Subject: Cleaning robot for solar arrays on factory roofs

We rent cleaning equipment to firms that maintain solar arrays. We need a robot that drives over the panels and brushes them, dry or with water. Our customers aren't gentle, so it must survive knocks, sun and dirt. We'd take 300 a year.

The arrays tilt by 0 to 15 degrees and are often wet. Neighbouring panels can stand 10 mm higher or lower, and the brushing must carry on across such a step. It should clean a strip at least 1 m wide, travel at 30 m/min or more, plan its own lanes, stop by itself at the array's edge, and run three hours on a charge. Its average pressure on the glass must stay below 12 kPa.

It must fit within 1.35 m wide, 1.45 m long and 0.55 m high, and weigh under 55 kg. Two people carry it up to the roof, so it has to come apart without tools into pieces of no more than 30 kg.

Water comes from the site's hose at 6 bar, through an ordinary hose coupling. The hose drags with up to 100 N, from any side. A safety rope with a karabiner, which needs a 22 mm hole, runs to an anchor behind the robot. Its attachment must hold 1,300 N.

An emergency stop must halt travel and brushing and shut the water without relying on software. All electrical units need IP65.

We know you as a sheet-metal and machining shop. You have no stamping press, and each robot is put together by hand by one or two fitters.

The designer's answer:

**What the roof asks for**

I plan for 44 kg, but use 480 N (49 kg) as the weight in most sums, in case the parts come out heavier. Grip and tipping are worse for a light robot, so there I take 44 kg, or 432 N.

- Climbing 15 degrees with the hose dragging: 480 × sin 15° + 100 = 224 N.
- Hose pulling sideways at 480 mm height: 48 N m of tipping.
- Rope: 1,300 N, 2.7 times the weight.
- Lifting: all 480 N on one handle.

**Staying on wet glass**

1. *Tracks, not wheels.* At 12 kPa, four wheels 60 mm wide would each need 480 / (12,000 × 4 × 0.06) = 0.167 m of contact length, which no sensible tyre gives. Two belts 60 wide lie on 500 mm of glass. With the tread's grooves taken off, they press with about 9.5 kPa.

2. *A guide inside the belt.* A slope pushes the belt sideways. Flanges that guided its edges would have to stand beyond the pulley's 59.5 mm radius. At 62 mm they would hang 7.5 mm above the glass and strike a 10 mm step. So a V-guide runs in grooves in both pulleys and three support rollers. The flanges are only 100 across and stay 19.5 mm up.

3. *One motor at each end.* A track motor is 202 mm long behind its flange, and the inner plates are 284 apart, so two don't fit in line. Seen from the front, the right track drives at the front and the left at the rear. Both track units are then alike, but for where their cable combs sit.

4. *Torque.* 224 N over two tracks at a 60.5 mm pitch radius is 6.8 N m each. The motors give 8 N m rated and 20 peak, at 100 rpm: 38 m/min. Each has a spring-applied brake. The gearbox shaft floats in a hollow drive shaft on its own two bearings, so belt tension never reaches the gearbox's own bearings.

**Brushing across steps**

5. *A brush at each end.* One 1 m brush between the tracks would fit the width, but the tracks would leave two dirty stripes. With a head at each end, the trailing brush wipes the tracks' prints in either direction.

6. *Floating heads.* A rigid brush set 7 mm into the glass loses contact at a 10 mm drop. Each head therefore swings on two arms, from −5 to +20 degrees, and its bristles can reach 18 mm below the tracks' plane. Two springs carry about 12 of the head's 18 N m (estimates). The remaining 6 N m at 212 mm leaves some 28 N on the bristles. At −5 degrees a screw in each arm carries the head, so it doesn't fall over the array's edge.

7. *Brush drive.* A 100 W gear motor lies along the hood and drives the roller by a chain, 12 to 19 teeth. A plate and a cover shut the chain off from the wet brush. An eccentric guide takes up its wear.

**Hose and rope**

8. *Both at the middle.* A hose at one end would steer the robot and wrap round it. On a central swivel its pull passes through the turning centre. The pipe holds it at 480 mm, above the mast's top at 396. Two bearings 33 mm apart take about 730 and 830 N from it.

9. *The rope's own ring.* The eye turns round the swivel's fixed neck, so the rope never loads the water bearings. A 4 mm channel under the deck spreads the moment.

**Electrics that can be lifted out**

10. *Supply.* 48 V × 16 Ah = 768 Wh; at 230 W that is 3.3 hours. The battery stands under a magnetic hatch, behind thumb screws.

11. *One sealed box.* Boards, computer and brake resistor hang from the lid and are wired in the open, which suits hand assembly. Seventeen coded plugs sit on top, so the box unplugs and, once the pipe, the rope eye with its two nuts, the hood's tail and four screws are off, lifts out through the deck.

12. *Stop.* One contact of the button opens the main contactor's coil. The other cuts the supply to gate drivers, brakes and water valve. No processor is involved.

13. *Sensing.* A stereo camera with a wiper and two satellite antennas serve lane planning. Four ultrasonic sensors look down at the corners, 80 mm beyond the ends of the tracks' contact.

14. *Leads and hoses.* Long runs snap into eight combs, behind closed inner plates that keep them off the belts. Each head has one plug and one push-in water coupling, with slack for its swing.

**Making 300 a year without a press**

- Tub, deck, covers and guards: 5052 sheet, laser-cut and, but for the flat side guards, bent. Tub, deck and track covers have bend reliefs, and clinch nuts for threads.
- Track plates and end plates: 4 mm 6061, laser-cut.
- Brush hood, cross members, pulleys, spray bar, mast post, control box: 6063 extrusions. Most have their screw ports in the section; all but the pulleys need only sawing, drilling and tapping.
- Shafts, swivel and pins: turned. Pivot and head brackets: milled.
- Pods, grips and mast head: injection moulded, for their bosses and seats.
- Hood and head facings: vacuum-formed ASA, trimmed on a router; two small strips at the hood's nose are printed. The facing grows more than the aluminium under it, about 1.6 mm at the outer ribs, so these have 2.5 mm of play each way.
- Bought: motors, belts, chains, bearings, bristle sleeves, battery, camera, sensors, valve, plugs, handles.

**Putting it together**

1. Fit rails, fuse box, contactor, switch and couplings to the tub, then the cross members.
2. Build each track unit on its inner plate: combs, motor, drive wheel, posts, idler, rollers, belt, cover, outer plate, handle. Bolt it on.
3. Lower in the deck with beam, swivel and valve.
4. Lower in the control box, plug it in, and add the mast.
5. Add the pods, springs and arms.
6. Build the heads and pin them on.
7. Fit the hood, lid nut, rope eye, eye nut and pipe, then the battery and hatch.

For transport, undo two knurled nuts per head, draw their pins, and pull one plug and one hose, all by hand. The battery comes out once two thumb screws are eased.

**Check against the brief**

- Strip of 1 m: met, 1,120 mm per brush.
- 30 m/min: met, 38 at the motors' rated speed.
- 15 degrees, wet: to be tested. At 432 N, 112 N pulls down the slope and 417 N presses on the glass. With the brushes carrying some 55 N, the tracks need (112 + 100) / (417 − 55) = 0.59 of friction with the hose at its worst. Torque suffices; grip on wet glass is the open question. If the tread gives less, its rubber or grooves must change.
- Hose from any side: the robot stays upright. On the slope about 80 N m holds it against 48, with the centre of gravity taken at 110 mm.
- Steps of 10 mm: met by the two brushes together. As the robot tips over the edge, one brush lifts off for about 40 mm of travel; the other cleans that strip before or after.
- Lanes and edge stop: to be tested, on a wet 15 degree panel. The heads are already past the edge when the sensors see it. Stopping from 38 m/min in the 80 mm left takes 2.5 m/s², or 0.61 of friction downhill, even without delay. A slower approach must be worked out from the measured grip.
- Three hours: not shown. A new pack gives 3.3 at an assumed 230 W, but one worn by a tenth only 3.0. The real draw must be measured, and the pack sized for its old age.
- 12 kPa: met, 9.5.
- Size: met, 1,212 × 1,305 × 492 mm over screw heads and elbow, of 1,350 × 1,450 × 550; with both heads fully raised it is about 1,340 long.
- 55 kg: 44 planned, 49 at worst; to be weighed.
- Pieces of 30 kg, no tools: met by estimate. A head is about 9.5 kg, the battery 4.3 and the chassis at most about 26.
- Hose coupling: met, on the pipe's elbow. 6 bar: to be tested.
- Rope, 1,300 N on a 22 mm hole: met by calculation, to be proof-loaded. A rearward pull twists the open channel at about 74 MPa and, without the deck's help, by some 4 degrees. 5052-H32 can yield at about 92 MPa in shear, so it should spring back, but the twist tilts the swivel and the hood's lid. That stays open: the channel must be closed into a box, or the deck's help worked out. The mast stands in the rope's sweep straight ahead, so the robot must turn left and right by turns.
- Emergency stop: met by its circuit; to be tested.
- IP65 of each unit, knocks, sun and dirt: to be tested. The tub itself is open and drains. Contactor, fuse box, wiper servo and battery plug have no IP code yet; their makers must confirm one.
- 300 a year by hand: not shown; the fitters' hours per robot are still to be worked out.

One more trade-off for a rental fleet: changing a belt means taking off that side's pods and outer plate.

design.py (build123d, millimetres) builds the pieces and their assembly, and ends with product, the parts list, where each made piece names the folder of its shop programs. Its other words: bodies: what moves as one, the first standing still; joins: how the copies of a body hold; joints: a tree, each at 0 in the pose drawn; stops: copies that meet at the end of a range; couples: gears, screws, belts and cables; rolls: how it runs on the floor; springs: their two ends; cables: drawn only; order: each copy with the way it comes from, and how far; show: about six seconds of the product at work; along: threaded on before the wire is fixed; bends: pressed aside as the other moves; yearly: how many are made in a year; spec: the ratings, loads, sizes and flows of such a product; drives: what moves each axis. Part 1 of 5:

FILE: design.py
"""A tracked robot that cleans solar panels, with a floating brush head at each end.

The frame is the same after half a turn about z. Track pieces are drawn for the right side and head pieces for the rear head.
"""

import functools
import math
from bisect import bisect
from itertools import accumulate

from build123d import *


WIDTH, LENGTH, HEIGHT = 1205, 1305, 500

# Threads and fasteners
PITCH = {2.5: 0.45, 3: 0.5, 4: 0.7, 5: 0.8, 6: 1.0, 8: 1.25}
CLEAR = {2.5: 2.9, 3: 3.4, 4: 4.5, 5: 5.5, 6: 6.6, 8: 9}
CLINCH = {3: (4.2, 6.3, 1.5), 4: (5.4, 7.9, 2), 5: (6.4, 8.7, 2), 6: (8.7, 11, 4)}  # shank, body, height
G18, G38, G12 = (9.73, 0.907), (16.66, 1.337), (20.96, 1.814)  # ISO 228 and ISO 7 pipe threads: diameter, pitch
B608, B6002, B6804, B6805 = (8, 22, 7), (15, 32, 9), (20, 32, 7), (25, 37, 7)  # bore, outside, width; all stainless and sealed (2RS)
EDGE, TIGHT = 0.5, 0.008  # lead-in chamfer of turned pieces; oversize of a k5 journal
SHEET, PLATE = 1.5, 4
SEAT_GRIP = 0.02  # N7 seats for the bearings' outer rings; four times as much in acetal
SEAT_PLAY = 0.03  # G7 seats, into which the drive bearings' outer rings slide

# Chassis
DECK_Z, DECK_T, DECK_Y, DECK_FLANGE, DECK_FLANGE_Y = 190, 3, 323.7, 22, 282
TUB_X, CHASSIS_Y = 142, 334  # half the width between the inner plates, half the length
TUB_Z, TUB_CHIN, TUB_FLANGE_Y, TUB_FLANGE = 30, 28, 205, 25
TUB_SCREW_YS, TUB_SCREW_Z = (-165, -55, 55, 165), 46
DECK_SCREW_YS, DECK_SCREW_Z = (-270, -90, 90, 270), 175
MEMBER_Z, MEMBER_WEB, MEMBER_SLOT, MEMBER_LEDGE, LEDGE_T = 112, 4, 9, 286, 4
MEMBER_PORTS = ((328.5, 182), (328.5, 129))
SOCKET_Z, SOCKET_PLATE, SOCKET_SCREW_X = 163, (190, 22, 4), 62
WALL_SCREW_X, LEDGE_SCREW_XS, LEDGE_SCREW_Y = 70, (42, 133), 318
STOP_Y = 256
BEAM, BEAM_T, BEAM_SCREW = (272, 88, 40), 4, (128, 28)  # a channel under the deck takes the moments of hose and rope
WALL_Y = 331  # outer face of the tub's end walls
COUPLING_X, COUPLING_Z = 95, 88
SWITCH_X, SWITCH_Z, PANEL_HOLE = -95, 88, 22.3  # IEC 60947 hole of 22
COMB_YS, COMB, COMB_T, COMB_SCREW_ZS = (-185, -85, 45, 212), (99, 58, 141), 10, (111, 134)  # the cable combs: tips, bottom, top
COMB_SLOTS, COMB_BARB = ((134, 4, 117.5), (122, 6, 130), (111, 8, 114), (99, 7, 122), (86, 8, 129), (66, 8, 129)), 0.4  # level, thickest lead, outermost lane

# Tracks
PULLEY_Y = 250
BELT_PITCH, PULLEY_TEETH, BELT_W = 10, 38, 60  # T10, ISO 17396
BELT_TOOTH, BELT_BACK, TREAD, BLOCKS = 2.5, 2, 8, 46
GUIDE, GUIDE_FLANK = (13, 6.5), 19  # a K13 V-guide runs round the belt's inside: width, height; degrees a side
GUIDE_PLAY, ROLLER_PLAY, GUIDE_FLOOR = 0.6, 1.5, 0.5  # across the pulleys' and the rollers' grooves, and under the guide
PITCH_R = PULLEY_TEETH * BELT_PITCH / math.tau
PULLEY_R = 59.55
AXLE_Z = PULLEY_R + BELT_BACK + TREAD
PULLEY_W, PULLEY_RIM, PULLEY_HUB, PULLEY_CORE, SPOKES, SPOKE_T, PORT_R = 62, 2.4, 42, 30, 6, 2.2, 44
PULLEY_STOCK, ROOT_ROOM = 0.6, 0.4  # the belt rides on the turned tips, and clears the roots
FLANGE_D, FLANGE_T, FLANGE_HOLE = 100, 2.5, 28.6  # the flanges hold a pulley on its shaft or bearings, and stay inside the belt
LEAD_IN = 30  # degrees, of the arms' tips
TRACK_IN, TRACK_OUT = TUB_X + PLATE, 239  # the faces of the two plates that look at the belt
TRACK_X, TRACK_W = (TRACK_IN + TRACK_OUT) / 2, TRACK_OUT - TRACK_IN
SIDE_X = TRACK_OUT + PLATE
PLATE_Z, COVER_Z, COVER_FLANGE, COVER_FLANGE_Y, COVER_WRAP = 22, 162, 19, 235, 100
COVER_SCREW_YS, COVER_SCREW_Z = (-200, 0, 200), 150
GEARBOX_D, GEARBOX_SPIGOT, GEARBOX_PCD, GEARBOX_SHAFT, GEARBOX_KEY = 60, 40, 52, 14, 5  # 60 mm planetary flange
HOUSING_D, HOUSING_T, HOUSING_RING = 64, 9, (43, 3.8)  # the ring pilots on the gearbox's spigot, and floats in the plate
PULLEY_KEY, BRUSH_KEY, MOTOR_KEY = (6, 28), (5, 12), (3, 12)  # DIN 6885 A: width and height, length
KEY_DEPTHS = {3: (1.8, 1.4), 5: (3, 2.3), 6: (3.5, 2.8)}  # in the shaft, in the hub
TENSION = (-15, 5)  # the idler's travel; slack, it lets the belt's guide over a pulley
YOKE_T, YOKE_H, YOKE_REACH, JACK_L = 4, 36, 74, 55  # for 440 N of belt tension
SIDE_WINDOW, SIDE_GUARD_T, SIDE_GUARD_SPOTS = (130, 62, 104), 1, ((-142, 92), (142, 92))  # a spanner reaches the jack screw here
HANDLE_Y, HANDLE_Z, HANDLE_WEB = 60, 83, 28  # a carrying handle on each side, under the pods
HANDLE, HANDLE_BAR, HANDLE_FOOT = (140, 22, 42), 12, 10  # length, width, reach
POST_Y, POST_AF, TENON = 140, 16, (12, 9, 3.5)  # the tenons place and clock the posts, and the plates on them
ROLLER_D, ROLLER_YS = 44, (-110, 0, 110)
ROLLER_Z = TREAD + BELT_BACK + BELT_TOOTH + ROLLER_D / 2
LEAD_Y, LEAD_Z, LEAD_HOLE = 244, 151, 14  # the pods' leads cross above the belt, so it comes off without them
PLATE_WINDOW_ZS, IDLER_BOLT_L = (113, 136), 110

# Pods: rows of y, inner x, the platform's outer x, the bulge's outer x, the platform's height, the bulge's height
POD_Z, POD_WALL, POD_DRAFT, SOLE_T, SOLE_FLANGE = 130, 2.5, 2.5, 2, 19
POD_ROWS = {
    "front": ((-364, 255, 298, 314, 27, 23), (-354, 248, 301, 327, 33, 26), (-337, 244, 304, 332, 40, 28), (-312, 244, 305, 334, 40, 28), (-272, 244, 305, 334, 40, 28),
              (-220, 244, 302, 324, 39, 26), (-170, 244, 286, 299, 36, 24), (-130, 244, 270, 277, 33, 22), (-118, 245, 266, 272, 31, 21)),
    "rear": ((-117, 245, 259, 264, 30, 20), (-95, 244, 259, 264, 31, 20), (110, 244, 259, 265, 31, 20), (185, 244, 262, 281, 32, 20), (245, 244, 288, 311, 39, 26),
             (295, 244, 304, 327, 45, 31), (335, 244, 306, 330, 46, 32), (354, 246, 304, 327, 45, 31), (364, 253, 298, 316, 38, 27)),
}
POD_SCREWS = {"front": ((320, -300), (259, -335), (288, -240), (259, -150)), "rear": ((316, 310), (259, 335), (272, 265), (254, 90), (254, -80))}
POD_BOSS, POD_PILOT, POD_COUNTERBORE = 8, 3.3, 11
SOLE_SCREW_YS, SOLE_SCREW_Z = (-290, -100, 100, 290), 117
ANTENNA_X, ANTENNA_Y, ANTENNA_Z, ANTENNA_D, ANTENNA_H, ANTENNA_SEAT = 274, -296, 170.6, 37, 90, 3.8
SENSOR_X, SENSOR_Y = 286, 330
NOSE_SCREW_X, NOSE_SCREW_Z, SOLE_TAB = 282, 139, (14, 15)

# Central hood: rows of y, half width, height
HOOD_WALL, HOOD_GAP, HOOD_FULL, HOOD_SKIRT = 2.5, 0.3, 3.5, 6
HOOD_ROWS = ((323, 128, 14), (260, 137, 27), (130, 138, 53), (0, 138, 62))
SPINE_ROWS = ((285, 42, 18), (240, 48, 35), (130, 54, 61), (0, 56, 70))
LID_EDGE = ((62, 330), (68, 270), (96, 140), (94, 0))  # half width at y
LID_LAP, LID_NOTCH, MAST_NOTCH = 9, ((48, 330), (35, 222)), 31
NOSE_SEAM, TAIL_SEAM, SEAM = -258, -50, 1  # the battery's hatch lies between the two
HOOD_SPANS = {"nose": (-340, NOSE_SEAM - SEAM / 2), "hatch": (NOSE_SEAM + SEAM / 2, TAIL_SEAM - SEAM / 2), "tail": (TAIL_SEAM + SEAM / 2, 340)}
FOOT_X, FOOT_YS, FOOT_T, MAGNET, MAGNET_X, MAGNET_YS, PEG_Y = 113, (62, 244), 3, (10, 3), 123, (80, 226), 153  # the hood's feet
DIMPLE_D, DIMPLE_Z, CROWN_Z = 62, 253, 257

# Mast
MAST_Y, MAST_W, MAST_DEEP, MAST_TOP, MAST_WALL = -304, 42, 40, 297, 2
MAST_PORT, MAST_FOOT, FOOT_SCREW_X = 13, (74, 40), 30
CAMERA_Z, CAMERA_HEAD, CAMERA_FRONT, SHELL_WALL, DRAFT = 369, (170, 54), 26, 2.5, 1
WINDOW, LENS_X, LENS_HOLE = (156, 41, 2), 45, 20
WINDOW_TAPE = (6, 1.1)  # a frame of elastic foam tape holds and seals the glass, and lets the shell grow in the sun
WINDOW_FLOOR = CAMERA_FRONT - WINDOW[2] - WINDOW_TAPE[1]
SHELL_SCREWS = ((-70, 369), (70, 369), (-12.5, 320), (12.5, 320))
BRACKET_T, CAMERA_SCREW_X, SERVO_SCREW_ZS = 4, 30, (315, 333)
CAMERA_PORT_Z, SLIM_PLUG, SLIM_NOSES = 365, (9, 11), {"camera": 6, "servo": 5}  # the plugs at the mast's head pass the hole in its foot
WIPER_Z, WIPER_L, WIPER_HEEL, WIPER_PARK, WIPER_LIFT, WIPER_PRESS = 330, 85, 25, 26.5, 3, 0.3
WIPER_T, WIPER_W, WIPER_CRANK, WIPER_FREE = 0.5, 5, (12, 22), 5  # the arm is a leaf spring, bent so many degrees further than it sits: 0.7 N
SPINE_T, SADDLE = 1, (4, 1.5)  # the blade's spine rocks on a rubber saddle at its middle
WIPER_MID = (WIPER_HEEL + WIPER_L) / 2
MAST_FACE = MAST_Y - MAST_DEEP / 2
MAST_SPLIT = MAST_FACE + CAMERA_FRONT

# Water swivel and pipe
SWIVEL_FLANGE, SWIVEL_PCD, SWIVEL_NECK, SWIVEL_NOSE = 70, 57, (36, 1.5), 14
SWIVEL_BASE_T, SWIVEL_FLANGE_T, SWIVEL_SPACER = 6, 8, 26
SWIVEL_BEARING_Z, SWIVEL_OUTLET_Z, SEAL_Z, NECK_TOP, SPINDLE_TOP = 204, 164, 189, 273, 297
NUT_D, LID_NUT_H, EYE_NUT_H = 54, 8, 6
EYE_T, EYE_RING, EYE_JOURNAL, EYE_PLAY = 5, 70, 44, (0.3, 0.5)  # the rope's eye turns round the swivel's neck, above the hood; play across and along
EYE_TAB, EYE_BEND, EYE_LEAN, EYE_REACH, EYE_HOLE = 46, 42, 30, 30, 22  # its tab is bent up, so that a karabiner clears the hood
PIPE_D, PIPE_WALL, PIPE_TOP = 25, 1.5, 442
NIPPLE_AF, NIPPLE_HEX, NIPPLE_THREAD, NIPPLE_SPIGOT = 22, 13, 14, 8
SOCKET_DEEP, SOCKET_THREAD = 20, 17  # the nipple seats on its hexagon, and squeezes a ring of 7.2 to 6
PIPE_Z = SPINDLE_TOP + NIPPLE_HEX
SPINDLE_FLATS = (27, 18)  # across, long
VALVE_L, TEE_DROP, SCREEN_L = 36, 17, 40

# Arms
ARM_X, ARM_T, PIVOT_Y, ARM_Z = 127, 12, 356, 158
RELEASE_Y, HOOK_Y, PIVOT_D, PIN_D = 412, 454, 10, 8
HEAD_RANGE = (-5, 20)  # the head floats at about -2, with its bristles 7 deep; past the array's edge it sinks onto its depth screws
TIP_TAPER, FORK_MOUTH = 3.5, 16
FORK_W, FORK_BASE, BUSH = 30, 6, (12, 17, 1)  # bush: outside, flange, its thickness
FORK_SCREW_X, FORK_SCREW_DZ = 11, 12
HORN, BUFFER_Z, BUFFER, BUFFER_PROUD = (4, 26), 14, (10, 3), 0.6  # from the pivot; the horn squeezes the buffer flush, and lands on the bracket
HEEL_Y, HEEL_FOOT, DEPTH_Z, DEPTH_L = (27, 41), -58, -50, 65  # from the pivot; a turn of the depth screw moves the brush by 4.2
SPRING_Z, SPRING_POCKET = -32, (17.5, 2.5)
SPRING_WIRE, SPRING_D, SPRING_COILS, SPRING_FREE, SPRING_L = 2.5, 17, 8, 49.5, 37  # 14 N/mm; two carry 12 of a head's 18 N m, and leave 27 N on the bristles
SEAT_AF, SEAT_T, SEAT_PILOT, SEAT_STEM = 16, 5, (11.5, 5), 28  # the spring's seat is screwed in or out to set that force

# Brush head
HOOD_X, HOOD_T = WIDTH / 2 - PLATE, 2
HOOD_TOP, SLOPE_FOOT, SLOPE_HEAD, ROOF_END, SHOULDER, SHOULDER_R = 165, (468, 127), 503, 588, (648, 140), 16
STEP_Z, FRONT_Y, HEM_Z = 109, 647, 41
LEDGE_Y, LEDGE_Z, RISER_Y = 450, 106, 463
HOOD_PORTS = ((468.5, 111), (548, 160), (611.2, 147.8))
GUARD_Y, GUARD_Z, GUARD_SCREW_Y, GUARD_SCREW_XS = 446, 66, 456.5, (-480, -190, 190, 480)
SKIRT_X, SKIRT_PITCH, SKIRT_SCREWS, SKIRT_T = 10, 166, 8, 2
OUTER_SCREW_Z, INNER_SCREW_Z, OUTER_SKIRT_Z, INNER_SKIRT_Z = 68, 75, 31, 24
OUTER_SKIRT_L, DRAIN_PITCH, DRAIN_Z, STRIP = 1152, 192, 38, (1174, 10, 4)
FACING_T, CREST_Y, BOND = 2.5, 537, 0.2
TAPE, TAPE_S = (500, 19, 1.1), 18  # elastic foam tape fixes the facing's middle, so far down the roof's slope
RIB_XS, RIB_YS, RIB_T, RIB_SCREW_Y = (-535, -300, 300, 535), (514, 574), 10, 534  # ribs carry the facing's wings, and slide on the hood
RIB_HOLE, RIB_BUSH = 11, (6, 16, 1.5)  # 2.5 of play each way for 1.6 of growth; bush: shank, flange, its thickness
FACING_BEVEL = (15, 1.5)  # round the grip: width, depth
FACING_ROWS = ((WIDTH / 2 + 8, 0, 0), (262, 0, 0), (232, 0, 1.8), (200, 0, 1.8), (174, 12, 1.8))  # x, how far the crest falls back, how far the front stands out
FACING_EDGE = ((WIDTH / 2, 587, 168, 0), (278, 635, 148, 40), (252, 651, 109, 0))  # x, y, z, radius
GRIP_Y, GRIP_X, GRIP_TOP, GRIP_WALL, GRIP_SCREWS = (505, 577), (178, 138), 188, 3, ((128, 530), (116, 561))
BRUSH_Y, BRUSH_D, BRUSH_X, CORE_D, CORE_WALL, SLEEVE_D = 568, 130, (-541, 579), 50, 1.5, 56
BRUSH_Z = BRUSH_D / 2
SLEEVE_SLIDE = 6  # the sleeve is pinned at its driven end, and grows by up to 4 in slots at the other
BRISTLE_ROWS, STUB_PLUG, STUB_SCREW, STUB_COLLAR, STUB_HOLLOW = 12, 50, 10, 3, (40, 30)  # the plugs are bonded into the core
BRUSH_HOUSING, BRUSH_HOUSING_T, BRUSH_PCD, BRUSH_SPIGOT, BRUSH_FLOAT = 54, 12, 43, 30, 0.4  # the outer rings float in their housings
MOTOR_PLATE_X, MOTOR_PLATE_T, PLATE_GAP = -558, 8, 0.4  # the plate shuts the chain off from the brush; sealant fills the gap round it
MOTOR_SPIGOT, MOTOR_PCD, MOTOR_D = 25, 35, 42  # 42 mm planetary flange
TENSIONER_D, TENSIONER_W, ECCENTRIC_COLLAR, THROW = 44, 12, (28, 4.5), 7  # half a turn takes up 6 of chain
CHAIN_PITCH, CHAIN_ROLLER, TOOTH_W, CHAIN_LINKS, SPROCKET_TEETH = 8, 5, 2.8, 38, (12, 19)  # 05B-1, ISO 606
CHAIN_X, CHAIN_CENTRES, CHAIN_ANGLE = -566, 88.4, 47.5
MOTOR_Y, MOTOR_Z = BRUSH_Y - CHAIN_CENTRES * math.cos(math.radians(CHAIN_ANGLE)), BRUSH_Z + CHAIN_CENTRES * math.sin(math.radians(CHAIN_ANGLE))
CHAIN_CASE = ((462, 101.6), (462, 78), (510, 30), (598, 30), (624, 56), (624, 146.8))  # from the hood's ledge round to its roof
CASE_LAP_Z, CASE_DRAIN, CASE_DRAINS = 80, 5, ((-570, 586), (-588, 586))
BAR_Y, BAR_Z, BAR_TILT, BAR_SIZE, BAR_BORE = 481, 96, 20, 14, (2, 9)  # the bar lies in the open, inboard of the brush, and aims at the glass under it
NOZZLE_XS, NOZZLE_STAND = (-405, -125, 155, 435), 1.5  # taper threads seal before the hexagon seats, so each fan is turned parallel to the brush
HEAD_LEAD_X, HEAD_HOSE_X, HEAD_LEAD_Z, LEAD_SLOT, INLET_X = -90, -45, 92, 8, 20
CLIP_LEVEL, LEAD_CLIP = 150, (-265, 515)  # a clip keeps the motor's lead out of the bristles
GROOVE_S, BRACKET_SCREW_SS, PLATE_SCREW_SS, PLATE_SCREW_Z = 27, (12, 40), (10, 42), 92  # along the hood's inner slope

# Electrics
BOX_Y, BOX_SIZE, BOX_WALL, BOX_CORNER, BOX_FOOT, BOX_MOUNT = 134, (190, 166, 96), 3, 22, (70, 55), 12
GASKET_T, GASKET_GAP, GASKET_STOP, GASKET_LAP = 3, 2, 7, 2  # sponge, squeezed by a third down to four spacers outside the seal
BOX_Z = TUB_Z + SHEET + BOX_MOUNT
BOX_LID_Z = BOX_Z + PLATE + BOX_SIZE[2] + 2 * GASKET_GAP  # its underside; the electronics hang there, and lift out with it
PCB_T, BOARDS = 1.6, {"controller": ((92, 150), (41, 42), 20), "driver": ((150, 156), (70, 73), 45)}  # size, screws, spacers
POWER_SOCKETS, SIGNAL_SOCKETS, COMPUTER_SOCKETS = (81, (-42, 0, 42)), (57, (-63, -21, 21, 63)), (24, 64)  # on the lid
POWER_LEADS = ("Supply", "Front brush", "Right track", "Left track", "Rear brush", "Valve")  # in the order of their sockets, left then right
SIGNAL_LEADS = ("Front left edge", "Gauge", "Contactor", "Rear left edge", "Front right edge", "Wiper", "Stop", "Rear right edge", "Camera")
ANTENNA_LEADS = ("Left antenna", "Right antenna")
SOCKET_FLAT, SOCKET_NUT_H = 0.8, 3  # a flat on its thread clocks a socket in its D-hole
SOCKET_KEYS, CODE_START, CODE_STEP = (2.4, 1.4), 45, 27  # the widths of the master key and of the coding key; where the coding key stands
TERMINAL_X, HEADER_X = 64, 38  # the rows of sockets on the driver and on the controller
FEEDBACK_SOCKETS, LINK_SOCKET, DUMP_SOCKET = ((54, 67), (61, -33)), (69.5, 21), (-52, 66)  # on the driver
COMPUTER, COMPUTER_SCREWS, RESISTOR, RESISTOR_Y, RESISTOR_SCREW_X = (70, 90, 17), (28, 38), (38, 25, 12), -63, 15
BATTERY_GAP, PAD = 3, (150, 18, 4.2)  # a foam pad under the bar takes up the pack's height
BATTERY_Y, BATTERY, BATTERY_SOCKET, BATTERY_LEAD_Y, BAR_SCREW_X = -140, (172, 130), (-65, 40), -60, 101
RAIL, RAIL_LIP, RAIL_SCREW = (70, 22), (3.5, 10), (22, 14)  # the rails guide the pack right up through the deck
CONTACTOR_AT, FUSE_AT, CONTACTOR, FUSE_BOX, UNIT_SCREW = (-112, -35), (-65, -5), (40, 60, 50), (30, 60, 30), 18


# ---------------------------------------------------------------- places

XP, XN, YP, YN, ZP, ZN = (1, 0, 0), (-1, 0, 0), (0, 1, 0), (0, -1, 0), (0, 0, 1), (0, 0, -1)
HERE, HALF_TURN = Location(), Rot(0, 0, 180)


def at(x, y, z, axis=ZP, across=None):
    """A place whose z points along axis; a screw there has its head on that side."""
    return Location(Plane((x, y, z), x_dir=across or (YP if abs(axis[0]) == 1 else XP), z_dir=axis))


def twice(places):
    return [*places, *(HALF_TURN * p for p in places)]


def sunk(places, depth):
    return [p * Pos(0, 0, -depth) for p in places]


def four(x, y, z, axis=ZP):
    return [at(s * x, t * y, z, axis) for s in (-1, 1) for t in (-1, 1)]


def ring(place, pcd, count, start=0):
    return [place * Rot(0, 0, start + 360 * k / count) * Pos(pcd / 2, 0, 0) for k in range(count)]


def polar(r, angle, centre=(0, 0)):
    return centre[0] + r * math.cos(math.radians(angle)), centre[1] + r * math.sin(math.radians(angle))


# ---------------------------------------------------------------- sketches and features

def corners(points, closed=True):
    """The lines and arcs through points (x, y) or (x, y, radius)."""
    spots, stops = [Vector(p[0], p[1]) for p in points], []
    for k, (p, here) in enumerate(zip(points, spots)):
        if len(p) < 3 or not p[2]:
            stops.append([here])
            continue
        a, b = (spots[k - 1] - here).normalized(), (spots[(k + 1) % len(spots)] - here).normalized()
        half = math.radians(a.get_angle(b)) / 2
        stops.append([here + a * (p[2] / math.tan(half)), here + (a + b).normalized() * (p[2] / math.sin(half) - p[2]), here + b * (p[2] / math.tan(half))])
    edges = []
    for k, stop in enumerate(stops):
        if len(stop) == 3:
            edges.append(Edge.make_three_point_arc(*stop))
        after = stops[(k + 1) % len(stops)][0]
        if (closed or k + 1 < len(stops)) and (after - stop[-1]).length > 1e-6:
            edges.append(Edge.make_line(stop[-1], after))
    return Wire(edges)


def outline(points):
    """A face inside these corners, looking up."""
    area = sum(a[0] * b[1] - b[0] * a[1] for a, b in zip(points, [*points[1:], points[0]]))
    return Face(corners(list(points) if area > 0 else list(points)[::-1]))


def beside(points, t, closed=False):
    """The corners that lie t to the left of these, with their radii."""
    out = []
    for k, p in enumerate(points):
        before, after = (points[k - 1] if closed or k else None), (points[(k + 1) % len(points)] if closed or k + 1 < len(points) else None)
        ways = [Vector(b[0] - a[0], b[1] - a[1]).normalized() for a, b in ((before, p), (p, after)) if a and b]
        left = Vector(-ways[0].Y - ways[-1].Y, ways[0].X + ways[-1].X) / (1 + ways[0].dot(ways[-1]))
        radius = p[2] - math.copysign(1, ways[0].cross(ways[-1]).Z) * t if len(p) > 2 and p[2] else 0
        out.append((p[0] + left.X * t, p[1] + left.Y * t, max(radius, 0)))
    return out


def band(points, t):
    """The section of a wall: its one face runs through points, the other lies t to the left."""
    return outline([*points, *beside(points, t)[::-1]])


def mirrored(points):
    """A whole outline from its half on +x."""
    return [*points, *((-p[0], *p[1:]) for p in points[::-1] if p[0])]


def is_groove(steps, k):
    return 0 < k < len(steps) - 1 and steps[k][1] <= 3 and steps[k][0] < min(steps[k - 1][0], steps[k + 1][0])


def stepped(steps, z=0, inside=False):
    """The (r, z) corners of a row of (diameter, length); corners that stand out are chamfered, but not at a groove."""
    points, out = [], -1 if inside else 1
    for k, (d, length) in enumerate(steps):
        ends = []
        for other in (k - 1, k + 1):
            drop = out * (d - steps[other][0]) / 2 if 0 <= other < len(steps) else 2 * EDGE
            ends.append(min(EDGE, drop / 2, length / 3) if drop > 0 and d and (drop >= 1.5 or not 0 <= other < len(steps) if inside else not is_groove(steps, other)) else 0)
        points += [(d / 2 - out * ends[0], z)] * bool(ends[0]) + [(d / 2, z + ends[0]), (d / 2, z + length - ends[1])] + [(d / 2 - out * ends[1], z + length)] * bool(ends[1])
        z += length
    return points


def turn(steps, bores=(), z=0):
    """Revolves a row of (diameter, length) about z; bores is such a row for the inside, and as long."""
    inside = stepped(bores or [(0, sum(s[1] for s in steps))], z, True)
    if bores and not bores[0][0]:
        inside = [(0, z), *inside[1:]]
    revolve(Plane.XZ * outline([*stepped(steps, z), *inside[::-1]]), Axis.Z)


def take(tool, places):
    add([p * tool for p in places], mode=Mode.SUBTRACT)


def drill(places, d, depth, point=False):
    """Holes from each place into the work; a blind one ends in the drill's point."""
    take(Solid.revolve(Plane.XZ * outline([(0, 0), (d / 2, 0), (d / 2, -depth), (0, -depth - 0.3 * d * point)]), 360, Axis.Z), places)


def tap(places, d, depth, pitch=None, extra=3):
    """Blind threads, drilled some pitches deeper."""
    pitch = pitch or PITCH[d]
    drill(places, round(d - pitch, 1), depth + extra * pitch, point=True)
    drill(places, d, depth)


def countersink(places, d):
    take(Solid.revolve(Plane.XZ * outline([(0, 0), (1.12 * d + 0.1, 0), (0, -1.12 * d - 0.1)]), 360, Axis.Z), places)


def cone(place, d, height, draft=DRAFT / 2, mode=Mode.ADD):
    """A drafted boss or core pin, d across at place; it narrows along z if draft is positive."""
    add(place * Solid.make_cone(d / 2, d / 2 - height * math.tan(math.radians(draft)), height), mode=mode)


def slab(x0, x1, y0, y1, z0, z1, mode=Mode.ADD):
    add(Solid.make_box(x1 - x0, y1 - y0, z1 - z0, Plane((x0, y0, z0))), mode=mode)


def across(face, x0, x1, mode=Mode.ADD):
    """Extrudes a section in (y, z) from x0 to x1."""
    extrude(Plane.YZ.offset(x0) * face, x1 - x0, dir=XP, mode=mode)


def along(face, y0, y1, mode=Mode.ADD):
    """Extrudes a section in (x, z) from y0 to y1."""
    extrude(Plane.XZ.offset(-y0) * face, y1 - y0, dir=YP, mode=mode)


def upright(face, z0, z1, mode=Mode.ADD):
    extrude(Plane.XY.offset(z0) * face, z1 - z0, dir=ZP, mode=mode)


def oblong(x0, x1, y0, y1, r=0):
    return outline([(x0, y0, r), (x1, y0, r), (x1, y1, r), (x0, y1, r)])


def disc(d, x=0, y=0):
    return Face(Wire.make_circle(d / 2, Plane((x, y, 0))))


def hexagon(af):
    return outline([polar(af / math.sqrt(3), 60 * k) for k in range(6)])


def drafted(levels):
    """A ruled solid through (z, corners)."""
    return Solid.make_loft([Pos(0, 0, z) * corners(points) for z, points in levels], ruled=True)


# ---------------------------------------------------------------- flowing bodies

def section(x, y0, y1, z0, z1, n, mid, slope, side):
    """The outline across X at x: y0 to y1 wide at height mid, z0 to z1 high. n: 2 an ellipse, 3 full, 6 nearly square; (above, below) if they differ. Both halves lean in from mid by slope, the draft."""
    y, half, edges = (y0 + y1) / 2, (y1 - y0) / 2, []
    for high, power in zip((z1 - mid, z0 - mid), n if isinstance(n, tuple) else (n, n)):
        if abs(high) < 1e-6:
            edges.append(Edge.make_line((x, y1, mid), (x, y0, mid)))
            continue
        lean = min(slope * abs(high), 0.6 * half)
        turns = [k * math.pi / 400 for k in range(401)]
        rise = [abs(math.sin(t)) ** (2 / power) if 0 < k < 400 else 0 for k, t in enumerate(turns)]
        fine = [Vector(x, y + (half - lean * r) * math.copysign(abs(math.cos(t)) ** (2 / power), math.cos(t)), mid + high * r) for t, r in zip(turns, rise)]
        run = [0, *accumulate((b - a).length for a, b in zip(fine, fine[1:]))]
        spots = [(bisect(run, s := run[-1] * k / 12) - 1, s) for k in range(1, 12)]
        points = [fine[0], *(fine[i] + (fine[i + 1] - fine[i]) * ((s - run[i]) / (run[i + 1] - run[i])) for i, s in spots), fine[-1]]
        ways = [Vector(0, -lean, way * high).normalized() * (run[-1] / 12) for way in (1, -1)]
        edges.append(Edge.make_spline(points, ways, parameters=list(range(13)), scale=False))
    return Wire([edges[side < 0], Edge.make_line((x, y0, mid), (x, y1, mid))] if side else edges)


def rounded(s, depth, how):
    """Rows that close the end s over depth: a "dome", a barrel about "y" or "z" (which narrows at its tip, for draft), or "flat" with an edge of that radius."""
    x, y0, y1, z0, z1, n, mid = s
    y, out = (y0 + y1) / 2, []
    for f in (0.12, 0.2, 0.3, 0.4, 0.5, 0.6, 0.7, 0.8, 0.87, 0.93, 0.97, 0.99, 1):
        fy, fz = {"dome": (f, f), "y": (1, f), "z": (f, 1 - (1 - f) ** 4 * 1.3), "flat": (1, 1)}[how]
        edge = abs(depth) * (1 - f) * (how == "flat")
        out.append((x + depth * (1 - math.sqrt(1 - f * f)), y + (y0 - y) * fy + edge, y + (y1 - y) * fy - edge, mid + (z0 - mid) * fz + edge, mid + (z1 - mid) * fz - edge, n, mid))
    return out


def even(rows, step=15):
    """Rows at even steps, on curves that pass through the given ones and never overshoot them: a loft through uneven sections bulges."""
    flat = [(*r[:5], *(r[5] if isinstance(r[5], tuple) else (r[5], r[5])), r[6]) for r in rows]
    steps = [math.hypot(b[0] - a[0], max(abs(v - u) for u, v in zip(a[1:5], b[1:5]))) for a, b in zip(flat, flat[1:])]
    rates = [[(v - u) / h for u, v in zip(a, b)] for a, b, h in zip(flat, flat[1:], steps)]
    slopes = [rates[0], *([2 * p * q / (p + q) if p * q > 0 else 0 for p, q in zip(a, b)] for a, b in zip(rates, rates[1:])), rates[-1]]
    out, count = [], max(round(sum(steps) / step), 20)
    for i in range(count):
        s, k = i * sum(steps) / (count - 1), 0
        while k < len(steps) - 1 and s > steps[k]:
            s, k = s - steps[k], k + 1
        t, h = s / steps[k], steps[k]
        r = [(1 + 2 * t) * (1 - t) ** 2 * a + t * (1 - t) ** 2 * h * p + t * t * (3 - 2 * t) * b + t * t * (t - 1) * h * q for a, b, p, q in zip(flat[k], flat[k + 1], slopes[k], slopes[k + 1])]
        out.append((*r[:5], (r[5], r[6]), r[7]))
    return out


def laid(rows, wall, start, end, past):
    rows = [(*r[:5], r[5] if len(r) > 5 else 2.5, r[6] if len(r) > 6 else (r[3] + r[4]) / 2) for r in rows]
    if wall:
        slope = lambda k, i: (rows[min(k + 1, len(rows) - 1)][i] - rows[max(k - 1, 0)][i]) / (rows[min(k + 1, len(rows) - 1)][0] - rows[max(k - 1, 0)][0])
        rows = [(r[0], *(r[i] + wall * math.hypot(1, slope(k, i)) * (1 if i % 2 else -1) for i in range(1, 5)), *r[5:]) for k, r in enumerate(rows)]
    for way, how in ((1, start), (-1, end)):
        first, rest = (rows[0], rows[1:]) if way > 0 else (rows[-1], rows[-2::-1])
        first = (first[0] + way * (wall if how else -past * bool(wall)), *first[1:])
        rows = ((rounded(first, way * max(how[0] - 0.6 * wall, 1), how[1]) if how else [first]) + rest)[::way]
    return even(rows, 11)


def body(rows, wall=0.0, start=None, end=None, side=0, past=1.0, draft=1.5, at=Plane.XY):
    """A smooth solid along X through rows (x, y0, y1, z0, z1, n, mid); n and mid may be left off; mid = z0 (a flat bottom) is for solid bodies with square or dome ends only.
    start, end: (depth, "dome", "y", "z" or "flat") closes that end inside the first or last x, round or with an edge radius, and the next row lies further in than depth; None cuts it square and leaves it open.
    With wall: the room inside, which runs past an open end. side: 1 or -1 gives only what lies above or below mid; a room then reaches 1 past it, so that a half shell is the one less the other. at: where X, Y and Z lie."""
    rows = [(*r[:6], r[6] - side * bool(wall)) for r in laid(rows, wall, start, end, past)]
    near = [(rows[max(k - 1, 0)], rows[min(k + 1, len(rows) - 1)]) for k in range(len(rows))]
    steep = [min(math.hypot(1, max(abs(b[1] - a[1]), abs(b[2] - a[2])) / (b[0] - a[0])), 4) for a, b in near]
    return Solid.make_loft([at * section(*r, math.tan(math.radians(draft)) * s, side) for r, s in zip(rows, steep)])


LENGTHWISE = Plane((0, 0, 0), x_dir=YP, z_dir=ZP)  # rows run along y, and their widths toward -x


# ---------------------------------------------------------------- central hood

def hood_rows(rows, full):
    return [(s * y, -half, half, -high - 2 * HOOD_SKIRT, high, full, -HOOD_SKIRT) for s, some in ((-1, rows), (1, rows[-2::-1])) for y, half, high in some]


@functools.cache
def hood_body(wall):
    """The hood's dome, wall inside the flanks' outer face; it is fuller inside, for an even wall. It runs on below the deck, where it is trimmed."""
    return body(hood_rows(HOOD_ROWS, HOOD_FULL + 0.025 * wall), wall, (12, "dome"), (12, "dome"), side=1, draft=4, at=LENGTHWISE)


@functools.cache
def lid_body(wall):
    """What lies under the lid, wall inside its outer face: the dome with its spine, a flat crown and the dimple for the ring nut."""
    floor = DIMPLE_Z - DECK_Z
    crown = beside([(0, floor), (DIMPLE_D / 2, floor, 5), (DIMPLE_D / 2 + 13, CROWN_Z - DECK_Z, 6), (200, CROWN_Z - DECK_Z)], -wall)
    with BuildPart() as lid:
        add(hood_body(wall - HOOD_WALL - HOOD_GAP))
        add(body(hood_rows(SPINE_ROWS, 5 + 0.15 * wall), wall, (14, "dome"), (14, "dome"), side=1, draft=4, at=LENGTHWISE))
        revolve(Plane.XZ * outline([*crown, (200, 90), (0, 90)]), Axis.Z, mode=Mode.SUBTRACT)
    return lid.part


def lid_edge(inset=0):
    """The line along which the lid laps over the right flank."""
    half = [(x - inset, y, 250 if 0 < k < 3 else 0) for k, (x, y) in enumerate(LID_EDGE[:3])]
    return [*((x, -y, r) for x, y, r in half), *half[::-1]]


def lid_plan():
    (mouth, end), (head, depth) = LID_NOTCH
    right = [(MAST_NOTCH, NOSE_SEAM), (mouth, -end), *lid_edge(), (mouth, end), (head, depth, 12)]
    return outline(mirrored(right))


def flank_plan():
    edge = lid_edge(LID_LAP)
    return outline([*edge, (150, edge[-1][1]), (150, edge[0][1])])


@functools.cache
def whole_lid():
    with BuildPart() as lid:
        add(lid_body(0))
        add(lid_body(HOOD_WALL), mode=Mode.SUBTRACT)
        upright(lid_plan(), BOND, 90, Mode.INTERSECT)
        drill([at(0, 0, 90)], SWIVEL_NECK[0] + 1, 90)
    return lid.part


def lid_length(span):
    """The lid between two seams; the mast's notch parts its nose into two strips, of which this is the right one."""
    whole = whole_lid()
    with BuildPart() as lid:
        add(whole)
        slab(0 if span == "nose" else -150, 150, *HOOD_SPANS[span], -1, 90, Mode.INTERSECT)
    return lid.part


@functools.cache
def flank_length(span):
    with BuildPart() as flank:
        add(hood_body(0))
        add(hood_body(HOOD_WALL), mode=Mode.SUBTRACT)
        upright(flank_plan() & oblong(0, 150, *HOOD_SPANS[span]), BOND / 2 if span == "nose" else BOND, 90, Mode.INTERSECT)
    return flank.part


def make_hood_lid():
    return lid_length("tail")


def make_hatch_lid():
    return lid_length("hatch")


def make_right_nose_strip():
    return lid_length("nose")


def make_left_nose_strip():
    return mirror(lid_length("nose"), Plane.YZ)


def make_hood_flank():
    return flank_length("tail")


def make_left_hood_flank():
    return mirror(flank_length("tail"), Plane.YZ)


def make_right_hatch_flank():
    return flank_length("hatch")


def make_left_hatch_flank():
    return mirror(flank_length("hatch"), Plane.YZ)


def make_right_nose_flank():
    return flank_length("nose")


def make_left_nose_flank():
    return mirror(flank_length("nose"), Plane.YZ)


def magnet_spots(z):
    return [at(MAGNET_X, y, z) for y in MAGNET_YS]


def make_hood_foot():
    """Bonded inside a flank. Its magnets hold it to the deck, and its middle hole drops over a screw's head."""
    ys = [FOOT_YS[0] + (FOOT_YS[1] - FOOT_YS[0]) * k / 6 for k in range(7)]
    edge = [(max(p.X for p, _ in hood_body(HOOD_WALL).find_intersection_points(Axis((0, y, FOOT_T), XP))) - BOND, y) for y in ys]
    with BuildPart() as foot:
        upright(outline([*edge, (FOOT_X, FOOT_YS[1], 5), (FOOT_X, FOOT_YS[0], 5)]), -FOOT_T / 2, FOOT_T / 2)
        drill(magnet_spots(FOOT_T / 2), MAGNET[0] + 0.2, FOOT_T)
        drill([at(MAGNET_X, PEG_Y, FOOT_T / 2)], 8, FOOT_T)
    return foot.part


# ---------------------------------------------------------------- pods

def pod_section(y, x0, x1, x2, high, low, wall, tilt):
    """A left pod's section: inner wall, platform, step, bulge and outer wall, blended at each corner."""
    lean, below = math.tan(math.radians(POD_DRAFT)), 2 + wall
    points = [(-x0 + lean * below, -below), (-x0 - lean * high, high), (-x1, high), (-x1 - 0.25 * (x2 - x1), low), (-x2 + lean * low, low - 0.2 * (x2 - x1)), (-x2 - lean * below, -below)]
    spots = [Vector(x, y + z * tilt, z) for x, z, _ in beside(points, 1.05 * wall)]
    edges, last = [], spots[0]
    for before, here, after, blend in zip(spots, spots[1:], spots[2:], (7, 7, 5, 11)):
        start, end = (here + (other - here) * min(0.45, (blend - 0.6 * wall) / (other - here).length) for other in (before, after))
        edges += [Edge.make_line(last, start), Edge.make_bezier(start, here, end)]
        last = end
    return Wire([*edges, Edge.make_line(last, spots[-1]), Edge.make_line(spots[-1], spots[0])])


@functools.cache
def pod_body(end, wall):
    """A left pod, wall inside its outer face. It runs on below its rim, and its end faces lean for draft."""
    rows = POD_ROWS[end]
    shifts = [1, 0.6, *[0] * (len(rows) - 4), -0.6, -1]
    rows = even([(y + wall * shift, x0, x1, x2, high, (low, 0), 0) for (y, x0, x1, x2, high, low), shift in zip(rows, shifts)])
    tilts = [math.tan(math.radians(POD_DRAFT)) * (1 - 2 * k / (len(rows) - 1)) for k in range(len(rows))]
    return Solid.make_loft([pod_section(*row[:5], row[5][0], wall, tilt) for row, tilt in zip(rows, tilts)])


def pod_roof(end, x, y):
    """The height of a left pod's outer face."""
    return max(p.Z for p, _ in pod_body(end, 0).find_intersection_points(Axis((-x, y, 0), ZP)))


def lead_notch(end):
    """In a left pod's inner wall, open at the rim."""
    y, half, top = LEAD_Y * (-1 if end == "front" else 1), LEAD_HOLE / 2, LEAD_Z - POD_Z + LEAD_HOLE / 2
    with BuildPart() as notch:
        across(outline([(y - half - 1.5, 0), (y + half + 1.5, 0), (y + half, top, 5), (y - half, top, 5)]), -SIDE_X - 7, -SIDE_X)
    return notch.part


def nose_screw(z):
    """On the leaning nose of the front left pod, z above its rim."""
    lean = math.radians(POD_DRAFT)
    return at(-NOSE_SCREW_X, POD_ROWS["front"][0][0] + z * math.tan(lean), z, (0, -math.cos(lean), math.sin(lean)))


@functools.cache
def left_pod(end):
    """As it leaves the mould."""
    seat, notch = ANTENNA_Z - POD_Z, lead_notch(end)
    with BuildPart() as pod:
        add(pod_body(end, 0))
        add(pod_body(end, POD_WALL), mode=Mode.SUBTRACT)
        slab(-400, 0, -400, 400, -10, 0, Mode.SUBTRACT)
        add(notch, mode=Mode.SUBTRACT)
        for x, y in POD_SCREWS[end]:
            roof = pod_roof(end, x, y)
            with BuildPart(mode=Mode.ADD):
                cone(at(-x, y, 0), POD_BOSS, roof + 5, -DRAFT / 2)
                add(pod_body(end, POD_WALL / 2), mode=Mode.INTERSECT)
            cone(at(-x, y, 0), POD_PILOT + 2, POD_COUNTERBORE, mode=Mode.SUBTRACT)
            cone(at(-x, y, POD_COUNTERBORE - 1), POD_PILOT + 0.1, roof - POD_COUNTERBORE + 1 - 1.2 * POD_WALL, mode=Mode.SUBTRACT)
        if end == "front":
            cone(at(-ANTENNA_X, ANTENNA_Y, seat - 2), ANTENNA_D + 5, 2, 30)
            cone(at(-ANTENNA_X, ANTENNA_Y, seat - ANTENNA_SEAT), 24, 2, -10)
            drill([at(-ANTENNA_X, ANTENNA_Y, seat)], 12.4, ANTENNA_SEAT)
    return pod.part


def make_front_left_pod():
    moulding = left_pod("front")
    with BuildPart() as pod:
        add(moulding)
        drill(sunk([nose_screw(NOSE_SCREW_Z - POD_Z)], -1), CLEAR[3], POD_WALL + 2)
    return pod.part


def make_rear_left_pod():
    return left_pod("rear")


def make_front_right_pod():
    return mirror(make_front_left_pod(), Plane.YZ)


def make_rear_right_pod():
    return mirror(left_pod("rear"), Plane.YZ)


# ---------------------------------------------------------------- mast head

SHELL_AT = {"front": at(0, MAST_SPLIT, 0, YN), "back": at(0, MAST_SPLIT, 0, YP, XN)}  # each half is drawn on the joint, its y upward
SHELL_DEEP = {"front": CAMERA_FRONT, "back": MAST_DEEP - CAMERA_FRONT}


def tee(inset, foot=MAST_TOP):
    """The mast head's outline."""
    w, h, neck = CAMERA_HEAD[0] / 2 - inset, CAMERA_HEAD[1] / 2 - inset, MAST_W / 2 - inset
    return mirrored([(neck, foot), (neck, CAMERA_Z - h, 5 + inset), (w, CAMERA_Z - h, h - 1), (w, CAMERA_Z + h, h - 1)])


def shell_body(half, wall):
    """One half of the mast head, wall inside its outer face; the room is open at the neck."""
    deep, lean, edge = SHELL_DEEP[half] - wall, math.tan(math.radians(DRAFT)), 4 - wall
    levels = [(-bool(wall), -lean * bool(wall)), (deep - edge, lean * (deep - edge)), *((deep - edge + edge * math.sin(a), lean * (deep - edge) + edge * (1 - math.cos(a))) for a in (math.pi / 6, math.pi / 3, math.pi / 2))]
    return drafted([(z, tee(wall + inset, MAST_TOP + lean * z)) for z, inset in levels])


def pane(grow=0):
    w, h = WINDOW[0] / 2 + grow, WINDOW[1] / 2 + grow
    return oblong(-w, w, CAMERA_Z - h, CAMERA_Z + h, h - 0.5)


def make_mast_front():
    floor = WINDOW_FLOOR
    with BuildPart() as shell:
        add(shell_body("front", 0))
        add(shell_body("front", SHELL_WALL), mode=Mode.SUBTRACT)
        upright(pane(2), floor - 2.2, CAMERA_FRONT - 1)
        for x, z in SHELL_SCREWS:
            cone(at(x, z, 0), 6, floor - 0.5 if z == CAMERA_Z else CAMERA_FRONT - 1, -DRAFT / 2)
            cone(at(x, z, 0), 2.4, (floor if z == CAMERA_Z else CAMERA_FRONT) - SHELL_WALL, mode=Mode.SUBTRACT)
        upright(pane(0.4), floor, CAMERA_FRONT, Mode.SUBTRACT)
        drill([at(s * LENS_X, CAMERA_Z, CAMERA_FRONT) for s in (-1, 1)], LENS_HOLE, 6)
        drill([at(0, WIPER_Z, CAMERA_FRONT)], 6.6, 4)
    return shell.part


def make_mast_back():
    deep = SHELL_DEEP["back"]
    with BuildPart() as shell:
        add(shell_body("back", 0))
        add(shell_body("back", SHELL_WALL), mode=Mode.SUBTRACT)
        for x, z in SHELL_SCREWS:
            cone(at(x, z, BRACKET_T), 6.6, deep - BRACKET_T - 1, -DRAFT / 2)
            cone(at(x, z, BRACKET_T), 3.5, deep, mode=Mode.SUBTRACT)
    return shell.part


# ---------------------------------------------------------------- facing and grip

ROOF_FALL = (HOOD_TOP - SHOULDER[1]) / (SHOULDER[0] - ROOF_END)
FACING_AT = Pos(0, ROOF_END, HOOD_TOP) * Rot(-math.degrees(math.atan(ROOF_FALL)), 0, 0)  # the facing is drawn with its slope level, as it is formed


def on_tool(y, z):
    p = (FACING_AT.inverse() * Pos(0, y, z)).position
    return p.Y, p.Z


def facing_line(back, out):
    """The facing's underside, from its inner edge over the crest and round the hood's shoulder."""
    slope = lambda y: (y, HOOD_TOP + TAPE[2] * math.hypot(1, ROOF_FALL) + ROOF_FALL * (ROOF_END - y))
    front = SHOULDER[0] + BOND + out
    return [(SLOPE_HEAD - 6, HOOD_TOP - 4 + back / 7, 0), (*slope(CREST_Y + back), 12), (*slope(front), SHOULDER_R), (front, STEP_Z - 8, 0)]


def facing_section(back, out):
    return [(*on_tool(y, z), r) for y, z, r in facing_line(back, out)]


def facing_loft(section_of):
    rows = [*((-x, a, b) for x, a, b in FACING_ROWS), *FACING_ROWS[::-1]]
    return Solid.make_loft([(Plane.YZ.offset(x) * section_of(facing_section(a, b))).outer_wire() for x, a, b in rows], ruled=True)


def facing_edges():
    """The corners of the facing's outline on +x: of the notch for the grip, and of the outer edge."""
    inner = on_tool(SLOPE_HEAD + 1.5, HOOD_TOP + 1)[0]
    return [(GRIP_X[1] + 2, on_tool(GRIP_Y[1] + 2, 171)[0], 15), (GRIP_X[0] + 3, inner, 0)], [(x, on_tool(y, z)[0], r) for x, y, z, r in FACING_EDGE]


def facing_bevel(share):
    """The level and the corners of a line so far up the bevel round the grip."""
    wide, deep = FACING_BEVEL
    return facing_section(0, 0)[1][1] + FACING_T - deep * (1 - share), beside(mirrored(facing_edges()[0][::-1]), -wide * share)


def make_facing():
    notch, edge = facing_edges()
    with BuildPart() as facing:
        add(facing_loft(lambda points: band(points, FACING_T)))
        upright(outline(mirrored([*notch, (WIDTH / 2, notch[-1][1]), *edge])), -60, 60, Mode.INTERSECT)
        add(drafted([facing_bevel(-0.2), facing_bevel(1.2)]), mode=Mode.SUBTRACT)
    return facing.part


def make_facing_rib():
    """Bonded under the facing's crest; its screw comes up through the hood."""
    inner, crest, (y, z, _), _ = beside(facing_line(0, 0), -BOND)
    with BuildPart() as rib:
        across(outline([inner, crest, (y, z)]) & oblong(*RIB_YS, HOOD_TOP, 2 * HOOD_TOP), -RIB_T / 2, RIB_T / 2)
        drill([at(0, RIB_SCREW_Y, HOOD_TOP, ZN)], POD_PILOT, 14, point=True)
    return rib.part

def grip_body(wall):
    """The grip, wall inside its outer face: steep below, then bevelled up to its flat top."""
    high, (y0, y1), (x0, x1) = GRIP_TOP - HOOD_TOP, GRIP_Y, GRIP_X
    plan = lambda back, front, end, r: mirrored([(x0 - end - 0.55 * back, y0 + back, r), (x1 - end + 0.55 * front, y1 - front, r)])
    levels = [(-bool(wall), (0, 0, 0, 8)), (7 - 0.5 * wall, (1.5, 1, 0.5, 8)), (high - 2 - 0.85 * wall, (16, 19, 4, 7)), (high - wall, (21, 25, 7, 5))]
    return drafted([(z, beside(plan(*sizes), wall, closed=True)) for z, sizes in levels])


def make_grip():
    bosses = [at(s * x, y, 0) for x, y in GRIP_SCREWS for s in (-1, 1)]
    with BuildPart() as grip:
        add(grip_body(0))
        add(grip_body(GRIP_WALL), mode=Mode.SUBTRACT)
        with BuildPart(mode=Mode.ADD):
            for place in bosses:
                cone(place, POD_BOSS, GRIP_TOP - HOOD_TOP, -DRAFT / 2)
            add(grip_body(GRIP_WALL / 2), mode=Mode.INTERSECT)
        for place in bosses:
            roof = max(p.Z for p, _ in grip_body(GRIP_WALL).find_intersection_points(Axis(place.position, ZP)))
            cone(place, POD_PILOT + 0.2, roof, mode=Mode.SUBTRACT)
        add(grip_mouth(), mode=Mode.SUBTRACT)
    return grip.part


def grip_mouth():
    """The opening for the fingers, toward the chassis."""
    return drafted([(z, mirrored([(95 + grow, GRIP_Y[0] - 5), (95 + grow, GRIP_Y[0] + 20 + grow, 8)])) for z, grow in ((-1, 0), (30, 1.6))])


MAST_BASE = DECK_Z + PLATE


def mast_ports(z, axis):
    return [at(s * MAST_PORT, MAST_Y + t * MAST_PORT, z, axis) for t in (-1, 1) for s in (-1, 1)]


def mast_section():
    w, d = MAST_W / 2, MAST_DEEP / 2
    with BuildSketch() as sketch:
        with Locations((0, MAST_Y)):
            RectangleRounded(2 * w, 2 * d, 4)
            RectangleRounded(2 * (w - MAST_WALL), 2 * (d - MAST_WALL), 2, mode=Mode.SUBTRACT)
            with GridLocations(2 * MAST_PORT + 2.8, 2 * MAST_PORT + 1.8, 2, 2):
                RectangleRounded(10.2, 9.2, 3)
            with GridLocations(2 * MAST_PORT, 2 * MAST_PORT, 2, 2):
                Circle(3.3 / 2, mode=Mode.SUBTRACT)
    return sketch.face()


def make_mast_post():
    with BuildPart() as post:
        upright(mast_section(), MAST_BASE, MAST_TOP)
        drill(mast_ports(MAST_BASE, ZN) + mast_ports(MAST_TOP, ZP)[:2], 4, 14)
    return post.part


def foot_screws(z):
    return [at(s * FOOT_SCREW_X, MAST_Y, z) for s in (-1, 1)]


def make_mast_foot():
    with BuildPart() as foot:
        upright(oblong(-MAST_FOOT[0] / 2, MAST_FOOT[0] / 2, MAST_Y - MAST_FOOT[1] / 2, MAST_Y + MAST_FOOT[1] / 2, 4), DECK_Z, MAST_BASE)
        drill([at(0, MAST_Y, MAST_BASE)], LEAD_HOLE, PLATE)
        drill(foot_screws(MAST_BASE), CLEAR[4] + 0.3, PLATE)
        drill(mast_ports(DECK_Z, ZN), CLEAR[4], PLATE)
        countersink(mast_ports(DECK_Z, ZN), 4)
    return foot.part


def bracket_screws():
    """Two screws for the camera, then two for the wiper's servo."""
    return [at(x, MAST_SPLIT + BRACKET_T, z, YP) for x, z in ((-CAMERA_SCREW_X, CAMERA_Z), (CAMERA_SCREW_X, CAMERA_Z), *((0, z) for z in SERVO_SCREW_ZS))]


def mast_sockets():
    """In the backs of the camera and of the servo; a plug's lead leaves downward."""
    return [at(0, MAST_SPLIT, z, YP) for z in (CAMERA_PORT_Z, sum(SERVO_SCREW_ZS) / 2)]


def make_camera_bracket():
    t, stem, back = BRACKET_T, 17.6, MAST_SPLIT + BRACKET_T
    with BuildPart() as bracket:
        across(band([(MAST_FACE + 3.2, MAST_TOP), (back, MAST_TOP, 2 * t), (back, CAMERA_Z)], t), -stem, stem)
        along(outline(mirrored([(stem, CAMERA_Z - 25), (stem, CAMERA_Z - 15, 2), (77, CAMERA_Z - 15, 10), (77, CAMERA_Z + 15, 10)])), MAST_SPLIT, back)
        drill([at(x, back, z, YP) for x, z in SHELL_SCREWS] + bracket_screws(), CLEAR[3], t)
        drill(sunk(mast_sockets(), -t), SLIM_PLUG[0] + 0.6, t)
        drill(mast_ports(MAST_TOP + t, ZP)[:2], CLEAR[4], t)
    return bracket.part


def spline_end(d):
    """The servo shaft's end, with two flats."""
    with BuildSketch() as sketch:
        Circle(d / 2)
        Rectangle(d + 1, d - 0.8, mode=Mode.INTERSECT)
    return sketch.face()


def make_wiper_arm():
    rise, tip = SPINE_T + SADDLE[1], WIPER_MID + WIPER_W
    with BuildPart() as arm:
        with BuildSketch():
            Circle(5)
            with Locations((tip / 2, 0)):
                SlotOverall(tip, WIPER_W)
        extrude(amount=rise + 1)
        along(band([(-6, 0), (WIPER_CRANK[0], 0, 5 * WIPER_T), (WIPER_CRANK[1], rise, 4 * WIPER_T), (tip + 1, rise)], WIPER_T), -6, 6, Mode.INTERSECT)
        upright(spline_end(5.15), 0, WIPER_T, Mode.SUBTRACT)
    return arm.part


def make_wiper_saddle():
    side, high = SADDLE
    with BuildPart() as saddle:
        upright(oblong(WIPER_MID - side / 2, WIPER_MID + side / 2, -side / 2, side / 2), SPINE_T, SPINE_T + high)
    return saddle.part


def make_wiper_spine():
    with BuildPart() as spine:
        upright(oblong(WIPER_HEEL, WIPER_L, -2, 2, 1), 0, SPINE_T)
    return spine.part


def blade_section():
    return outline(mirrored([(0.3, -WIPER_LIFT - WIPER_PRESS), (0.3, -1), (2, -1), (2, 0)]))


def make_wiper_blade():
    with BuildPart() as blade:
        across(blade_section(), WIPER_HEEL, WIPER_L)
    return blade.part


# ---------------------------------------------------------------- pod soles

def sole_screws():
    return [at(-SIDE_X - SOLE_T, y, SOLE_SCREW_Z, XN) for y in SOLE_SCREW_YS]


@functools.cache
def left_sole():
    """The plate that closes a side's two pods from below."""
    t, span = SOLE_T, SOLE_SCREW_YS[-1] + 14
    rim = [(-x2, y) for y, _, _, x2, _, _ in POD_ROWS["front"] + POD_ROWS["rear"][1:]]
    back, (wide, high), screw = -SIDE_X - 2 * t, SOLE_TAB, Pos(0, 0, POD_Z) * nose_screw(NOSE_SCREW_Z - POD_Z) * Pos(0, 0, -POD_WALL - 0.1)
    tab = [(nose_screw(z).position.Y + POD_WALL + 0.1, POD_Z + z, r) for z, r in ((high, 0), (-t, 2 * t))]
    with BuildPart() as sole:
        upright(outline([*rim, (back - 8, rim[-1][1]), (back - 2, rim[-2][1]), (back - 2, span), (back, span), (back, -span), (back - 2, -span), (back - 2, rim[1][1]), (back - 8, rim[0][1])]), POD_Z - t, POD_Z)
        along(band([(back - 1, POD_Z), (-SIDE_X, POD_Z, 2 * t), (-SIDE_X, POD_Z - SOLE_FLANGE)], -t), -span, span)
        drill(sole_screws(), CLEAR[4], t)
        drill([at(-x, y, POD_Z) for x, y in POD_SCREWS["front"] + POD_SCREWS["rear"]], CLEAR[4], t)
        drill([at(-SENSOR_X, s * SENSOR_Y, POD_Z) for s in (-1, 1)], 18.4, t)
        upright(oblong(-NOSE_SCREW_X - wide / 2 - t, -NOSE_SCREW_X + wide / 2 + t, rim[0][1] - 1, rim[0][1] + 9), POD_Z - t, POD_Z, Mode.SUBTRACT)  # bend reliefs
        across(band([*tab, (rim[0][1] + 10, POD_Z - t)], t), -NOSE_SCREW_X - wide / 2, -NOSE_SCREW_X + wide / 2)
        drill(sunk([screw], -0.5), 3, t + 1)
    return sole.part


def make_left_sole():
    return left_sole()


def make_right_sole():
    return mirror(left_sole(), Plane.YZ)


# ---------------------------------------------------------------- chassis

FLOOR_Z = TUB_Z + SHEET


def rail_places():
    x, y = BATTERY[0] / 2 + 0.5, BATTERY[1] / 2 + 0.5
    return [Pos(0, BATTERY_Y, FLOOR_Z) * Rot(0, 0, 90 * k) * Pos(0, x if k % 2 else y, 0) for k in range(4)]


def rail_nuts():
    return [Pos(s * RAIL_SCREW[0], RAIL_SCREW[1], SHEET) for s in (-1, 1)]


def box_feet(z, axis=ZP):
    return [Pos(0, BOX_Y) * p for p in four(*BOX_FOOT, z, axis)]


def unit_screws():
    return [at(x, y + s * UNIT_SCREW, TUB_Z, ZN) for x, y in (CONTACTOR_AT, FUSE_AT) for s in (-1, 1)]


def rail_screws():
    return [at(*tuple((rail * nut).position)[:2], TUB_Z, ZN) for rail in rail_places() for nut in rail_nuts()]


def tub_nuts():
    return twice([at(TUB_X - SHEET, y, TUB_SCREW_Z, XN) for y in TUB_SCREW_YS])


def wall_screws(y):
    """They pinch the tub's end wall in the cross member's slot."""
    return [at(s * WALL_SCREW_X, y, MEMBER_Z + MEMBER_SLOT / 2, YP) for s in (-1, 1)]


def make_tub():
    t, top = SHEET, MEMBER_Z + MEMBER_SLOT
    side = [(WALL_Y - TUB_CHIN, TUB_Z, 2 * t), (WALL_Y, TUB_Z + TUB_CHIN, 2 * t), (WALL_Y, top, 0)]
    with BuildPart() as tub:
        across(band([*((-y, z, r) for y, z, r in side[::-1]), *side], t), 0.5 - TUB_X, TUB_X - 0.5)
        for s in (-1, 1):
            upright(oblong(s * (TUB_X - 2 * t - 1), s * TUB_X, -TUB_FLANGE_Y, TUB_FLANGE_Y), TUB_Z, FLOOR_Z, Mode.SUBTRACT)
            along(band([(s * (TUB_X - 10), TUB_Z), (s * TUB_X, TUB_Z, 2 * t), (s * TUB_X, TUB_Z + TUB_FLANGE)], s * t), -TUB_FLANGE_Y, TUB_FLANGE_Y)
            for end in (-1, 1):  # bend reliefs
                upright(oblong(s * (TUB_X - 2 * t - 2), s * (TUB_X + 2), end * TUB_FLANGE_Y, end * (TUB_FLANGE_Y + 2), 0.9), TUB_Z, FLOOR_Z, Mode.SUBTRACT)
        drill(tub_nuts(), CLINCH[4][0], t)
        drill(rail_screws() + unit_screws() + box_feet(TUB_Z, ZN), CLEAR[4], t)
        drill([at(x, y, TUB_Z, ZN) for x in (-110, 110) for y in (-285, 25, 285)], 10, t)  # drains
        drill(twice(wall_screws(WALL_Y)), CLEAR[3], t)
        drill(twice([at(COUPLING_X, WALL_Y, COUPLING_Z, YP)]), 16.4, t)
        drill([at(SWITCH_X, WALL_Y, SWITCH_Z, YP)], PANEL_HOLE, t)
    return tub.part
